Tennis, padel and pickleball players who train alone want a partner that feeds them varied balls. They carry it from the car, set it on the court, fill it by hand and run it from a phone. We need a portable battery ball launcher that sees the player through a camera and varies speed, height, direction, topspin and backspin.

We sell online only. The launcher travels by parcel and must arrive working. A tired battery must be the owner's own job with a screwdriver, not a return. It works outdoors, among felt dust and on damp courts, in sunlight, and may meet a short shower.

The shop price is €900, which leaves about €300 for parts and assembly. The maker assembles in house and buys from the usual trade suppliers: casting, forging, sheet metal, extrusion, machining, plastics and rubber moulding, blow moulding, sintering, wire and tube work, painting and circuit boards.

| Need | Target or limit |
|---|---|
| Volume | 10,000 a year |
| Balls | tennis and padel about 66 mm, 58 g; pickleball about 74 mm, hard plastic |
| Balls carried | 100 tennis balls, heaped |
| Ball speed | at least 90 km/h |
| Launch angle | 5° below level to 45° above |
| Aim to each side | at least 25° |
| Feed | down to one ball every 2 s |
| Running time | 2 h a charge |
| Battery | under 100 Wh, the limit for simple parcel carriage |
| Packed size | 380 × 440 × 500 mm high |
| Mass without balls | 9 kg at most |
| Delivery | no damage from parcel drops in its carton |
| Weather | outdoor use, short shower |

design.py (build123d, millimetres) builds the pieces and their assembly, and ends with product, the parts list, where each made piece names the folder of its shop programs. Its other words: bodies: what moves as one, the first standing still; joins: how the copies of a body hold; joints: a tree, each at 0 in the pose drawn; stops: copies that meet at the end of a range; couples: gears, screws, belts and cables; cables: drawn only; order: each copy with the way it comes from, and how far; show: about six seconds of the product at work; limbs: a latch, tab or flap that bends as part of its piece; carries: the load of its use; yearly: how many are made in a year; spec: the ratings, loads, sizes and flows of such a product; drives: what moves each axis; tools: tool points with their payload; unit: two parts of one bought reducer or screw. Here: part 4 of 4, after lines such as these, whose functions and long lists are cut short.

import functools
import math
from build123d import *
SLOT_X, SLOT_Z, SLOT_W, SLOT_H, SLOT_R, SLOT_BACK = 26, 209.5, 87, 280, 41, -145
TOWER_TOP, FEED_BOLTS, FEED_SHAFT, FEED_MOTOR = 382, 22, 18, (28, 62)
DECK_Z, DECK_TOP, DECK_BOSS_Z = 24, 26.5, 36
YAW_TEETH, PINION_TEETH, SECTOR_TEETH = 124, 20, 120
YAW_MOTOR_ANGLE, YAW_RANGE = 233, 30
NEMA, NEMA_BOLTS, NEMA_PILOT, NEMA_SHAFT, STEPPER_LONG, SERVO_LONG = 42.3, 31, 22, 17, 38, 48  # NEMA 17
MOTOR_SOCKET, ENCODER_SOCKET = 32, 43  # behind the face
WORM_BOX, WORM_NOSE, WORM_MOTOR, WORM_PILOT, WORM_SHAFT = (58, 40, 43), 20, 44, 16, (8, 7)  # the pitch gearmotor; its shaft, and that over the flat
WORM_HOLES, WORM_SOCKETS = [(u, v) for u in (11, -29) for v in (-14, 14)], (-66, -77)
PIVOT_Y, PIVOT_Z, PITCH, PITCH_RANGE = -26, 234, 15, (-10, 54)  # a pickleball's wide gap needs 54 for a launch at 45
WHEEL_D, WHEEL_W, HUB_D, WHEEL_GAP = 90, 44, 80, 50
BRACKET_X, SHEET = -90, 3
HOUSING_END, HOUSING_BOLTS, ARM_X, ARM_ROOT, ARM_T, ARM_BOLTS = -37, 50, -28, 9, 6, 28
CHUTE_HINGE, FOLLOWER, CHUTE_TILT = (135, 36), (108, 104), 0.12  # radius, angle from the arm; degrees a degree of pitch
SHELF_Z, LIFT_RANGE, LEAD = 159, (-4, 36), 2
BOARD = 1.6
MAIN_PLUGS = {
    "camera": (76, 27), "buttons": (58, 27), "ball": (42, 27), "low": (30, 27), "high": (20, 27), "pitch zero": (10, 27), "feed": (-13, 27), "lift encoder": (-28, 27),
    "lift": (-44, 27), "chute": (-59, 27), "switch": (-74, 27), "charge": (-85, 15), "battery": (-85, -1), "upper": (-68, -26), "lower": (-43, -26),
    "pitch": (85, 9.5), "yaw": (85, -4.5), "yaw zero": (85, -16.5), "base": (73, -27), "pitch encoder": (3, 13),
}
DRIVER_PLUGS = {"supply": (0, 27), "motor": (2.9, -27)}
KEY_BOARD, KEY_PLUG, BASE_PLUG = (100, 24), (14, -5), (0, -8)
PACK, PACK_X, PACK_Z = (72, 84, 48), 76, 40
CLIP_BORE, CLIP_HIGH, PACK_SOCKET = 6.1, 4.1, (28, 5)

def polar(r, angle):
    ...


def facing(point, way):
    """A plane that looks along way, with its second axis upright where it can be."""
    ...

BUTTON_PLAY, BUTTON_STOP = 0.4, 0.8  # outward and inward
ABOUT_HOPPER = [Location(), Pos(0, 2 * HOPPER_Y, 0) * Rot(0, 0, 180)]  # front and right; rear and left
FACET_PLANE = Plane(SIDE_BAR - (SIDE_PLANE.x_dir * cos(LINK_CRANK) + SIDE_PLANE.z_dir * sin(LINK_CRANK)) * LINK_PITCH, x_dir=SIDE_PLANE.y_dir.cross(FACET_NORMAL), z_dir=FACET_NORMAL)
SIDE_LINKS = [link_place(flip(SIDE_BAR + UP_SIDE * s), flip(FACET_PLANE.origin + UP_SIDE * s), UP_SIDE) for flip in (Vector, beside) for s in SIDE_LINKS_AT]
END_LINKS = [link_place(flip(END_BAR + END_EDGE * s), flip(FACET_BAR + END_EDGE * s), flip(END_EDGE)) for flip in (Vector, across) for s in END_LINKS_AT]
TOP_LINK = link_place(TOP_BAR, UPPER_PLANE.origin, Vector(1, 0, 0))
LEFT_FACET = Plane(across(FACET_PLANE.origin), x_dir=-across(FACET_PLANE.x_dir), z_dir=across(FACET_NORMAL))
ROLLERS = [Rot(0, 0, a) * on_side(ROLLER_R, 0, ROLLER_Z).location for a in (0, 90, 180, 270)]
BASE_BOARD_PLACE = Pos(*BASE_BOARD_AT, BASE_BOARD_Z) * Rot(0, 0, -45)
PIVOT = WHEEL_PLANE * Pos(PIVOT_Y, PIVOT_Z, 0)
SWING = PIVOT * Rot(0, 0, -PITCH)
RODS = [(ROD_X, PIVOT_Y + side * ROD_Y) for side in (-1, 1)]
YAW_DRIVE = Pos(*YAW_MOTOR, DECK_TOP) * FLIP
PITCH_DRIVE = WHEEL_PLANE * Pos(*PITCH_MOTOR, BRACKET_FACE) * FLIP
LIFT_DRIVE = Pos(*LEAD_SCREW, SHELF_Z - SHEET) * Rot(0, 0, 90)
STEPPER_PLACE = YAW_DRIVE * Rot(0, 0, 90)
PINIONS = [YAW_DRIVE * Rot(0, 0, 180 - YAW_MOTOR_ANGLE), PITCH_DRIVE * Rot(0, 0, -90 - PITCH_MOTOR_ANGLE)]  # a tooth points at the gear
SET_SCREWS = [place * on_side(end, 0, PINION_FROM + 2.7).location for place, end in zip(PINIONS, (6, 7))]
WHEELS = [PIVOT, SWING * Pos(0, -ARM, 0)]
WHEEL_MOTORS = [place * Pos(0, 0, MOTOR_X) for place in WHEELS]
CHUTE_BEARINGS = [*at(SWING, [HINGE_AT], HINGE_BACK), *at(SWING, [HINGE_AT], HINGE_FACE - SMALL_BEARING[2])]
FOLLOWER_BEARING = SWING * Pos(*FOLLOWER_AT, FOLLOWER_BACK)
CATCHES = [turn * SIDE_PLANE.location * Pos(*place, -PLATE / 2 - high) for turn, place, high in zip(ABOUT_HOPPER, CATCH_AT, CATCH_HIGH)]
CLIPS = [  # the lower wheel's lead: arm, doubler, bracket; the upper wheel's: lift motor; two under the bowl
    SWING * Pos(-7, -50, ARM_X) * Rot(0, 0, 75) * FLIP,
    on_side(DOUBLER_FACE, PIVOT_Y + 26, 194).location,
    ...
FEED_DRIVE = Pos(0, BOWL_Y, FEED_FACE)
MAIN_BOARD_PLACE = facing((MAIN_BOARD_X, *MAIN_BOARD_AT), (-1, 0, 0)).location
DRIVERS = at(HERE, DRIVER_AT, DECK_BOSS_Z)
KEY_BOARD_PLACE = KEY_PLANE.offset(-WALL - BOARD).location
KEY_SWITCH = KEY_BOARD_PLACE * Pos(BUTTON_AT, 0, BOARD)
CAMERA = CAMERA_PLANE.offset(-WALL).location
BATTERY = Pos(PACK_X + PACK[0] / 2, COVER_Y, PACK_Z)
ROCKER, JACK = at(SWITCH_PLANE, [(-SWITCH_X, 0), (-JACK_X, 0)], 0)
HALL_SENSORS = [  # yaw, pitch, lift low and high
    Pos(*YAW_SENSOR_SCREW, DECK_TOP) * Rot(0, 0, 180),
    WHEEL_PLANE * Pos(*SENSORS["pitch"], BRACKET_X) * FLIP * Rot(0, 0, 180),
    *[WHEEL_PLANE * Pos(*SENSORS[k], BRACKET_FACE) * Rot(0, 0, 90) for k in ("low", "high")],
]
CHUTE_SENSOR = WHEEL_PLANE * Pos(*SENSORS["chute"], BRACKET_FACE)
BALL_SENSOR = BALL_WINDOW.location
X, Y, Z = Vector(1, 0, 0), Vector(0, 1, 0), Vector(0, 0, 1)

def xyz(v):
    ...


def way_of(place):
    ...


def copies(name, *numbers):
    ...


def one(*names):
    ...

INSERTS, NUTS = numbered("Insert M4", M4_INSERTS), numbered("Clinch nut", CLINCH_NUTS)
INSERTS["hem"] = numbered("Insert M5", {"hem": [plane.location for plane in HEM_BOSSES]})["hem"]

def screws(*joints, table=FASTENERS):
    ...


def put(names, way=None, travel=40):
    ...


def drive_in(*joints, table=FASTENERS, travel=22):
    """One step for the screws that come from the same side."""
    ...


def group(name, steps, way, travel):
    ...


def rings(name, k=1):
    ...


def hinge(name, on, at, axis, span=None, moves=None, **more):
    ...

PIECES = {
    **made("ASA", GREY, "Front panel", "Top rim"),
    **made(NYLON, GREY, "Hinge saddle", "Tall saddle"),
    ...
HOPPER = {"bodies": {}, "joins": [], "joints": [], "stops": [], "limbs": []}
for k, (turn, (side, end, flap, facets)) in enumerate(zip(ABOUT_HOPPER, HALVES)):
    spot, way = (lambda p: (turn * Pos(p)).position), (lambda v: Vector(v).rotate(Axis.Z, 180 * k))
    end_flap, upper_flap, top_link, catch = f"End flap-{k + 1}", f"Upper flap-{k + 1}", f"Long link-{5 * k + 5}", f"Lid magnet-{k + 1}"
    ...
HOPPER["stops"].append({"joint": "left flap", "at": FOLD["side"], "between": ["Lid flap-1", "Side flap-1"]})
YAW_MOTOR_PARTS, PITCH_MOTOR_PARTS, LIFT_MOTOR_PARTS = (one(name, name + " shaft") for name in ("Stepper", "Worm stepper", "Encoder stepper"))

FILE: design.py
MOVING = {
    **{f"roller {k}": [f"Support roller-{k}"] for k in (1, 2, 3, 4)},
    "yaw pinion": [YAW_MOTOR_PARTS[1], "Pinion-1", "Set screw-1"],
    "pitch pinion": [PITCH_MOTOR_PARTS[1], "Pitch pinion-1", "Set screw-2"],
    "arm": [
        *one("Pitch shaft", "Pitch sector", "Pitch cover", "Swing arm", "Cable clip", "Long magnet"), "Wheel motor stator-2", *copies("Buffer", 4), *copies("Dowel", 3), *copies("Pitch bearing inner ring", 2),
        *copies("Chute bearing outer ring", 2), *screws("sector", "arm", "lower motor"),
    ],
    "chute": [*one("Left chute", "Right chute"), *copies("Chute bearing inner ring", 2), "Follower bearing inner ring-1", *screws("chute", "hinge", "follower"), *screws("chute", table=INSERTS)],
    "follower": ["Follower bearing outer ring-1"],
    "lead screw": [LIFT_MOTOR_PARTS[1], *one("Coupling", "Lead screw", "Collar", "Screw bearing inner ring")],
    "carriage": [*one("Lift carriage", "Lead nut", "Wheel motor stator"), "Magnet-2", *copies("Linear bearing", 4), *screws("nut", "upper motor")],
    **{f"{name} wheel": [f"Wheel motor rotor-{k}", f"Wheel hub-{k}", f"Wheel tread-{k}", *screws(f"{name} hub")] for k, name in enumerate(("upper", "lower"), 1)},
    "feeder": [*one("Feed motor shaft", "Rotor hub", "Feed rotor", "Agitator"), *screws("feed rotor")],
    "button": one("Button", "Key plunger"),
    **HOPPER["bodies"],
}
BASE = [*one("Base", "Yaw gear", "Base board", "Yaw bearing inner ring", "Yaw cover", "Magnet"), *copies("Foot", 4), *copies("Roller pin", 4), *screws("yaw gear", "base board", "yaw cover")]


def pinion_set(k, name):
    return [put(name, way_of(PINIONS[k - 1]), 20), put(f"Set screw-{k}", way_of(SET_SCREWS[k - 1]), 10 if k == 1 else 30)]


def wheel_set(k, name):
    return [
        put([f"Wheel motor stator-{k}", f"Wheel motor rotor-{k}"], X, 30), *drive_in(f"{name} motor"),
        *group(f"{name} tyre", [put(f"Wheel hub-{k}"), {"put": [f"Wheel tread-{k}"], "in_place": "poured"}], X, 50), *drive_in(f"{name} hub"),  # the tread is injected round the hub
    ]


ORDER = [
    put("Base-1"), put(copies("Foot", 4), -Z, 10), put(copies("Support roller", 4), Z, 25),
    *[put(f"Roller pin-{k}", way_of(place), 25) for k, place in enumerate(ROLLERS, 1)],
    put(one("Yaw gear", "Base board", "Magnet"), Z, 30), *drive_in("yaw gear", "base board"),
    *group("deck", [
        put("Deck-1"), *drive_in("deck", "hem", table=INSERTS),
        *group("yaw pivot", [put("Yaw housing-1"), put(rings("Yaw"), -Z, 12)], Z, 20),
        *group("yaw drive", [put(YAW_MOTOR_PARTS), *pinion_set(1, "Pinion-1")], Z, 40), put("Hall sensor-1", Z, 20), *drive_in("yaw housing", "yaw motor", "yaw sensor"),
    ], Z, 40),
    put("Yaw cover-1", Z, 20), *drive_in("yaw cover"),
    put(copies("Wheel driver", 2), Z, 30), *drive_in("drivers"),
    *group("bracket", [
        put("Main bracket-1"), put([*copies("Standoff", 6), *copies("Long standoff", 2)], X, 22), *drive_in("crown", table=NUTS), put([*copies("Grommet", 3), "Cable clip-3"], X, 10),
    ], Z, 40), *drive_in("bracket"),
    put("Hall sensor-2", -X, 15), put([*copies("Hall sensor", 3, 4), "Chute sensor-1"], X, 15), *drive_in("pitch sensor", "sensors"),
    *group("lift drive", [
        put("Lift mount-1"), *drive_in("lift mount", table=NUTS), put(LIFT_MOTOR_PARTS, -Z, 25), *drive_in("lift motor"), put(copies("Cable clip", 2, 4), X, 10),
        put([*copies("Guide rod", 2), "Coupling-1"], Z, 25), *drive_in("rod feet"), put("Collar-2", Z, 145),
    ], X, 90), *drive_in("lift mount"),
    *group("pitch pivot", [put("Pitch housing-1"), put(rings("Pitch", 1), -X, 12), put(rings("Pitch", 2), X, 12)], X, 60),
    put(PITCH_MOTOR_PARTS, X, 70), *drive_in("pitch housing", "pitch motor"), *pinion_set(2, "Pitch pinion-1"),
    *group("pitch shaft", [put("Pitch shaft-1"), put(copies("Dowel", 2), -X, 15), put("Dowel-3", X, 15)], X, 80),
    *group("sector", [put("Pitch sector-1"), put(["Long magnet-1", *copies("Buffer", 4)], -X, 10)], -X, 20), put("Pitch cover-1", -X, 15), *drive_in("sector"),
    put("Gear guard-1", -X, 15), *drive_in("guard"),
    *group("arm", [
        put("Swing arm-1"), put("Cable clip-1", -X, 10), put(rings("Chute", 1), -X, 12), put(rings("Chute", 2), X, 15), *wheel_set(2, "lower"),
        *group("chute", [put("Left chute-1"), *drive_in("chute", table=INSERTS), put("Right chute-1", X, 20), *drive_in("chute")], X, 170),
        *drive_in("hinge"),
    ], X, 40), *drive_in("arm"), put(rings("Follower"), -X, 12), *drive_in("follower"),
    *group("carriage", [put("Lift carriage-1"), put(copies("Linear bearing", 2), -Z, 30), put([*copies("Linear bearing", 3, 4), "Magnet-2"], Z, 30), *wheel_set(1, "upper")], Z, 150),
    put(one("Lead screw", "Lead nut"), Z, 150), *drive_in("nut"), put(["Collar-1", "Collar-3"], Z, 25),
    *group("crown", [put("Screw housing-1"), put(rings("Screw"), -Z, 12), put("Frame bush-1", Z, 12)], Z, 25), *drive_in("crown", "rod heads"),
    put("Main board-1", -X, 20), *drive_in("main board"), put("Battery hood-1", Z, 30), *drive_in("hood"),
    {"put": ["Driver hood-1"], "path": [xyz(Z * 25), xyz(Y * 110)]}, *drive_in("driver hood"),
    *group("shell", [  # open on the left, where the peg of the bowl is seen to enter, and all leads are plugged into the main board
        put("Right shell-1"),
        *group("keys", [put("Button panel-1"), put(one("Button", "Light guide"), -X, 20)], X, 25),
        *group("key board", [put("Button board-1"), put(one("Key switch", "Key plunger"), X, 10)], -X, 15), *drive_in("buttons"),
        *group("front", [put("Front panel-1"), put("Camera window-1", -Y, 30), put("Camera-1", Y, 25), *drive_in("camera")], -X, 30),
        *group("rear", [put("Rear panel-1"), put(one("Main switch", "Charge jack"), Y, 25), put("Jack nut-1", -Y, 15)], -X, 30),
        *group("rim", [
            put("Top rim-1"), put(one("Feed motor", "Feed motor shaft"), -Z, 80), put(copies("Cable clip", 5, 6), -Z, 15), put("Ball sensor-1", X, 15), *drive_in("feed motor", "ball sensor"),
            put("Rotor hub-1", Z, 20), *group("rotor", [put("Feed rotor-1"), put("Agitator-1", X, 62)], Z, 70), *drive_in("feed rotor"),
            put("Separator-1", Z, 20), put("Separator clamp-1", Z, 20), *drive_in("separator"),
        ], Z, 110), *drive_in("right rim"),
    ], Z, 330), put("Left shell-1", -X, 60), *drive_in("left rim", "hem"),
    put("Battery-1", X, 100), put("Right cover-1", X, 30), put("Left cover-1", -X, 30), *drive_in("covers"),
    put(one("Upper strip", "Lower strip"), X, 20), put(["Upper strip-2", "Lower strip-2"], -X, 20), put(copies("Rear foot", 2), Y, 20),
    *[step for k, name in enumerate(one("Side flap", "Lid flap")) for step in group(f"flap {k + 1}", [put(name), put(f"Lid magnet-{k + 1}", -way_of(CATCHES[k]), 10)], Z, 30)],
    put(copies("End flap", 2), Z, 30), put(copies("Hinge saddle", 4), Z, 9), put(copies("Tall saddle", 4), Z, 26), *drive_in("saddles"),
]
ORDER += [put(f"Long link-{5 * k + j}", way_of(turn * place), 12) for k, turn in enumerate(ABOUT_HOPPER) for j, place in enumerate(SIDE_LINKS, 1)]
ORDER += [put(f"{name}-{k}", -way_of(turn * plane.location), 15) for name, plane in (("Right facet", FACET_PLANE), ("Left facet", LEFT_FACET)) for k, turn in enumerate(ABOUT_HOPPER, 1)]
ORDER += [put(f"Short link-{4 * k + j}", way_of(turn * place), 12) for k, turn in enumerate(ABOUT_HOPPER) for j, place in enumerate(END_LINKS, 1)]
for k, turn in enumerate(ABOUT_HOPPER, 1):
    out = way_of(turn * TOP_LINK)
    ORDER += group(f"upper flap {k}", [put(f"Long link-{5 * k}"), put(f"Upper flap-{k}", -out, 15)], out, 12)
LISTED = set(BASE) | {name for names in MOVING.values() for name in names}


def placed(steps):
    return [name for step in steps for name in (placed(step["steps"]) if "group" in step else step["put"]) if name[0] != "@"]


def lead(d, start, course, end, finish="black rubber"):
    """A cable from terminal to terminal; each looks along its third axis, as a clip does. Points lie on the yawing body, unless they name another."""
    marks = [(mark if isinstance(mark, tuple) and len(mark) == 2 else ("body", mark)) for mark in (start, *course, end)]
    points = [Vector(xyz(mark)) for _, mark in marks]
    runs = [(b - a).normalized() for a, b in zip(points, points[1:])]
    between = [way_of(mark) if isinstance(mark, Location) else (a + b).normalized() for (_, mark), a, b in zip(marks[1:], runs, runs[1:])]
    ways = [way_of(marks[0][1]), *between, -way_of(marks[-1][1])]
    return {"d": d, "finish": finish, "through": [[body, xyz(point), xyz(way)] for (body, _), point, way in zip(marks, points, ways)]}


def terminal(place, point, way):
    return place * facing(point, way).location


def to_main(d, start, course, name, x=-113):
    """The last stretch comes along the main board and turns into its plug."""
    end = MAIN_BOARD_PLACE * Pos(*MAIN_PLUGS[name], BOARD)
    y, z = end.position.Y, end.position.Z
    toward = Vector(0, course[-1][1] - y, course[-1][2] - z).normalized() * (end.position.X - x)
    return lead(d, start, [*course, (x, y + toward.Y, z + toward.Z)], end)


def socket(place, depth=MOTOR_SOCKET):
    return terminal(place, (NEMA / 2 + 4, 0, -depth), X)


def worm_socket(k):
    return terminal(PITCH_DRIVE, (WORM_SOCKETS[k], NEMA / 2 + 4, -WORM_BOX[2] / 2), Y)


def in_clip(k):
    return terminal(CLIPS[k], (0, 0, CLIP_HIGH), X)


def in_grommet(y, z):
    return facing((BRACKET_X + SHEET / 2, y, z), -X).location


def hall_lead(k, side=-1):
    return terminal(HALL_SENSORS[k], (6, side * 4.5, 2), Y * side)


def on_arm(rear, down, x):
    return "arm", (SWING * Pos(rear, -down, x)).position


def driver_plug(k, name):
    return DRIVERS[k] * Pos(*DRIVER_PLUGS[name], BOARD)


# Supply rails
#   21.6 V, 23 A peak, 17 A at rated torque and full speed: battery (30 A fuse, protection board) -> 25 A fuse -> power switch on the main board.
#     The rocker holds that switch's gate. As the coasting wheels keep the rail alive, it also works four gates that disable the steppers, short the
#     feed motor and trip the wheel drivers into braking, whatever the controller does. The charge jack (25.2 V, 2 A) feeds the battery through a diode.
#   5 V, 2 A: step-down converter on the main board, for the camera and the 3.3 V regulator.
#   3.3 V, 0.6 A: controller, radio, sensors, encoders, button board, base board.
#   12 V, 0.1 A and 3.3 V, 0.1 A on each wheel driver, for its gate drivers, controller and the motor's Hall sensors.
# Loads, their drivers and their cables, in the order of the list
CABLES = [
    # battery, 2 x 2.5 mm2; rocker switch; charge jack
    to_main(5, terminal(BATTERY, (PACK_SOCKET[0], 0, PACK[2] + PACK_SOCKET[1]), Z), [(122, 22, 112), (92, 84, 94), (50, 128, 82), (-40, 131, 78), (-96, 129, 77)], "battery", -115),
    to_main(3, terminal(ROCKER, (3.5, 0, -17), -Z), [(-36, 126, 166), (-92, 124, 150)], "switch"),
    to_main(3, terminal(JACK, (0, 0, -13), -Z), [(6, 130, 160), (-40, 130, 142), (-94, 126, 118)], "charge"),
    # wheel drivers: supply, 10 A peak on 1 mm2; speed, tacho and brake
    to_main(5, driver_plug(0, "supply"), [(-46, 118, 55), (-72, 123, 55), (-98, 126, 55)], "upper", -116),
    to_main(5, driver_plug(1, "supply"), [(19, 118, 58), (-44, 123, 62), (-72, 129, 63), (-100, 131, 63), (-123, 104, 60)], "lower", -120),
    # wheel motors: three phases, 10 A peak on 0.75 mm2, and five Hall wires in one sleeve, to one plug; with a loop for the stroke and for the swing
    lead(6, ("carriage", terminal(WHEEL_MOTORS[0], (24, 0, 3.5), X)), [
        ("carriage", (-13, 16, 238)), (-27, 38, 262), (-36, 60, 240), (-34, 40, 200), (-32.5, 17, 168), in_clip(3), (-35, 20, 118), (-52, 42, 98), (-70, 68, 84), (-64, 74, 62), (-43, 65, 59),
    ], driver_plug(0, "motor")),
    lead(6, ("arm", terminal(WHEEL_MOTORS[1], (0, 24, 3.5), Y)), [
        on_arm(-14, 102, -4.5), on_arm(-24, 86, -16), on_arm(-16, 68, -30), ("arm", in_clip(0)), on_arm(-5, 33, -43), (-64, -34, 201), in_clip(1),
        (-78, 33, 185), (-79, 47, 160), in_clip(2), (-79, 42, 88), (-70, 62, 64), (-46, 78, 54), (-10, 76, 58), (22, 65, 59),
    ], driver_plug(1, "motor")),
    # steppers, 1.5 A a phase, on the three stepper drivers; the encoders of pitch and lift
    to_main(3, socket(STEPPER_PLACE), [(-58, -97, 66), in_grommet(-95, 73), (-100, -94, 74)], "yaw", -111),
    to_main(3, worm_socket(0), [(-70, -112, 94), (-79, -98, 91), in_grommet(-94, 91), (-100, -93, 91)], "pitch", -111),
    to_main(2.5, worm_socket(1), [(-68, -124, 90), (-78, -102, 83), in_grommet(-97, 82), (-106, -95, 82), (-119, -72, 81)], "pitch encoder", -117),
    to_main(3, socket(LIFT_DRIVE), [(-60, 52, 127), (-72, 72, 132), in_grommet(77, 133), (-100, 74, 131)], "lift", -111),
    to_main(2.5, socket(LIFT_DRIVE, ENCODER_SOCKET), [(-61, 46, 115), (-73, 60, 124), in_grommet(62, 129), (-99, 58, 127)], "lift encoder", -109),
    # feed motor, 0.5 A, on the H-bridge, and its encoder
    to_main(3, terminal(FEED_DRIVE, (0.3 - FEED_MOTOR[0] / 2, 0, 6 - FEED_MOTOR[1]), -X), [(-44, 21, 328), (-72, 31, 328), (-96, 32, 328), (-108, 31, 327), (-119, 29, 312), (-114, 27, 250)], "feed"),
    # Hall sensors: yaw zero, pitch zero, lift low and high; on the controller's inputs
    to_main(2, hall_lead(0, 1), [(62, -86, 35), (20, -100, 37), (-40, -104, 41), (-72, -100, 59), in_grommet(-98, 65), (-99, -96, 65)], "yaw zero", -109),
    to_main(2, hall_lead(1), [(-92, -35, 176), (-92.3, -22, 150), (-92.5, -6, 131), (-99, 2, 118)], "pitch zero", -107),
    to_main(2, hall_lead(2), [(-83, -50, 268), (-81, -35, 283), in_grommet(-27, 286), (-104, -23, 284), (-113, -16, 262)], "low", -112),
    to_main(2, hall_lead(3), [(-83, -46, 297), (-81, -26, 293), in_grommet(-16, 290), (-104, -11, 287), (-113, -6, 262)], "high", -112),
    # reflection sensor at the chute; ball sensor and base board on the I2C bus
    to_main(2, terminal(CHUTE_SENSOR, (-5, 0, 4), -X), [(-80, 10, 290), in_grommet(-1, 286), (-104, 4, 282), (-112, 19, 256), (-109, 66, 190)], "chute", -109),
    to_main(2, terminal(BALL_SENSOR, (0, -35, 2), -Y), [(115, 10, 342), (102, 0, 329), (66, -24, 329), in_clip(4), (-30, -54, 330.3), (-68, -69, 330.3), (-96, -68, 330.3), (-108, -64, 328), (-117, -56, 316), (-114, -28, 250)], "ball"),
    to_main(3, ("base", terminal(BASE_BOARD_PLACE, (*BASE_PLUG, BOARD + 1), -Y)), [
        *[("base", (*polar(r, 45), z)) for r, z in ((78, 15.5), (64, 8.8), (40, 8.6), (14, 9.5), (0, 24))], (-3, 0, 39), (-24, -6, 47), (-62, -30, 49), (-71, -72, 53), (-76, -87, 58), in_grommet(-92, 59), (-100, -91, 58),
    ], "base", -111),
    # camera, 5 V and serial line on a JST ZH plug of its own; button and charge lights
    to_main(3, terminal(CAMERA, (0, 0, -BOARD - 5), -Z), [(-16, -124, 383), (-70, -110, 366), (-104, -88, 344), (-117, -75, 312), (-114, -61, 250)], "camera"),
    to_main(3, terminal(KEY_BOARD_PLACE, (*KEY_PLUG, 0), -Z), [(122.5, 2, 374), (119, -4, 345), (98, -22, 326), (60, -46, 328.5), in_clip(5), (-30, -63, 330.3), (-68, -75, 330.3), (-96, -74, 330.3), (-108, -71, 328), (-118, -64, 314), (-114, -44, 250)], "buttons"),
]
YAW_RATIO, PITCH_RATIO = YAW_TEETH / PINION_TEETH, SECTOR_TEETH / PINION_TEETH
product = {
    "name": "Portable AI tennis ball launcher",
    "yearly": 10000,
    "pieces": PIECES,
    "bodies": {"base": BASE, "body": [name for name in placed(ORDER) if name not in LISTED], **MOVING},
    "joins": [
        *[[name, "Base-1", "glue"] for name in [*copies("Foot", 4), "Magnet-1"]],
        *[[name, "Base-1", "press"] for name in copies("Roller pin", 4)],
        *[[name, "Lift carriage-1", "glue"] for name in [*copies("Linear bearing", 4), "Magnet-2"]],
        *[[name, "Deck-1", "press"] for name in screws("deck", "hem", table=INSERTS)],  # all inserts are knurled and set with heat
        *[[name, "Left chute-1", "press"] for name in screws("chute", table=INSERTS)],
        *[[name, "Main bracket-1", "press"] for name in [*copies("Standoff", 6), *copies("Long standoff", 2), *screws("crown", table=NUTS)]],
        *[[name, "Lift mount-1", "press"] for name in screws("lift mount", table=NUTS)],
        *[[name, "Pitch housing-1", "press"] for name in copies("Pitch bearing outer ring", 2)],
        *[[name, "Swing arm-1", "glue"] for name in copies("Chute bearing outer ring", 2)],
        *[[name, "Screw housing-1", "press"] for name in one("Screw bearing outer ring", "Frame bush")],
        *[[name, "Pitch shaft-1", "press"] for name in copies("Dowel", 3)],
        *[[name, "Main bracket-1", "snap"] for name in copies("Grommet", 3)],
        *[[name, holder, "glue"] for name, holder in zip(copies("Cable clip", 6), [*one("Swing arm", "Lift mount", "Main bracket"), LIFT_MOTOR_PARTS[0], "Top rim-1", "Top rim-1"])],
        ["Coupling-1", LIFT_MOTOR_PARTS[1], "clamp"], ["Coupling-1", "Lead screw-1", "clamp"], ["Collar-1", "Lead screw-1", "clamp"],
        *[[name, "Guide rod-2", "clamp"] for name in copies("Collar", 2, 3)],
        *[[f"Wheel tread-{k}", f"Wheel hub-{k}", "overmould"] for k in (1, 2)],
        ["Agitator-1", "Feed rotor-1", "glue"], ["Key switch-1", "Button board-1", "solder"], ["Main switch-1", "Rear panel-1", "snap"],
        *[[f"{strip} strip-{k}", f"{side} {piece}-1", "snap"] for strip, piece in (("Upper", "shell"), ("Lower", "cover")) for k, side in enumerate(("Right", "Left"), 1)],
        *[[name, "Rear panel-1", "snap"] for name in copies("Rear foot", 2)],
        *HOPPER["joins"],
    ],
    "joints": [
        hinge("yaw", "base", (0, 0, DECK_TOP), Z, (-YAW_RANGE, YAW_RANGE), "body"),  # the base's stops stand 3 degrees further
        hinge("pitch", "body", PIVOT * Pos(0, 0, HOUSING_END), -X, [a - PITCH for a in PITCH_RANGE], "arm"),  # a ball that lies dead in the chute rolls into the nip when the arm is dipped
        {"name": "lift", "type": "slide", "on": "body", "moves": "carriage", "at": [*RODS[0], PIVOT_Z], "axis": xyz(Z), "range": list(LIFT_RANGE)},
        hinge("upper wheel", "carriage", WHEELS[0] * Pos(0, 0, SLOT_X), -X),
        hinge("lower wheel", "arm", WHEELS[1] * Pos(0, 0, SLOT_X), X),
        hinge("feeder", "body", FEED_DRIVE, Z),
        hinge("yaw pinion", "body", YAW_DRIVE, Z),
        hinge("pitch pinion", "body", PITCH_DRIVE, -X),
        hinge("lead screw", "body", LIFT_DRIVE, Z),
        hinge("chute", "arm", CHUTE_BEARINGS[0], X),
        hinge("follower", "chute", FOLLOWER_BEARING, X),
        *[hinge(f"roller {k}", "base", place, way_of(place)) for k, place in enumerate(ROLLERS, 1)],
        {"name": "button", "type": "slide", "on": "body", "moves": "button", "at": xyz(KEY_SWITCH), "axis": xyz(-X), "range": [-BUTTON_PLAY, 0.3]},
        *HOPPER["joints"],
    ],
    "stops": [
        {"joint": "button", "at": -BUTTON_PLAY, "between": ["Button-1", "Button panel-1"]}, {"joint": "button", "at": 0.3, "between": ["Key plunger-1", "Key switch-1"]},
        *[{"joint": "lift", "at": end, "between": ["Lift carriage-1", collar]} for end, collar in zip(LIFT_RANGE, copies("Collar", 2, 3))],
        *HOPPER["stops"],
    ],
    "couples": [
        {"follows": "yaw pinion", "drive": "yaw", "ratio": YAW_RATIO, "between": ["Pinion-1", "Yaw gear-1"]},
        {"follows": "pitch pinion", "drive": "pitch", "ratio": -PITCH_RATIO, "between": ["Pitch pinion-1", "Pitch sector-1"]},
        {"follows": "lead screw", "drive": "lift", "ratio": -360 / LEAD, "between": ["Lead screw-1", "Lead nut-1"], "unit": True},
        {"follows": "chute", "drive": "pitch", "ratio": CHUTE_TILT, "between": ["Follower bearing outer ring-1", "Main bracket-1"]},
    ],
    "limbs": HOPPER["limbs"],
    "drives": [
        {"joint": "yaw", "by": YAW_MOTOR_PARTS, "rated": 1.6, "peak": 2.3, "speed": 60},
        {"joint": "pitch", "by": PITCH_MOTOR_PARTS, "rated": 2.8, "peak": 3.8, "speed": 60},
        {"joint": "lift", "by": LIFT_MOTOR_PARTS, "rated": 250, "peak": 400, "speed": 15},
        *[{"joint": f"{name} wheel", "by": [f"Wheel motor stator-{k}", f"Wheel motor rotor-{k}"], "rated": 0.2, "peak": 0.3, "speed": 39000} for k, name in enumerate(("upper", "lower"), 1)],
        {"joint": "feeder", "by": ["Feed motor-1", "Feed motor shaft-1"], "rated": 1.5, "peak": 3, "speed": 60},
    ],
    "tools": [{"on": "Wheel tread-2", "at": xyz(WHEELS[1] * Pos(0, WHEEL_D / 2, SLOT_X)), "payload_kg": 0.058}],  # one tennis ball between the wheels
    "carries": [{"on": ["Top rim-1"], "newtons": 57}],  # a hundred balls
    "cables": CABLES,
    "order": ORDER,
    "show": [
        {"move": {"yaw": -28, "pitch": 30, "lift": -4, "feeder": 90, "upper wheel": 540, "lower wheel": 540}, "seconds": 2},
        {"move": {"yaw": 28, "pitch": -20, "lift": 10, "feeder": 180, "upper wheel": 1260, "lower wheel": 1080}, "seconds": 2.5},
        {"move": {"yaw": 0, "pitch": 0, "lift": 0, "feeder": 270, "upper wheel": 1800, "lower wheel": 1440}, "seconds": 1.5},
    ],
    "spec": {"grams": 7000, "volts": 21.6, "watts": 45, "run_hours": 2, "use": "outdoor", "rpm": 6500},  # power and running time are estimates
}
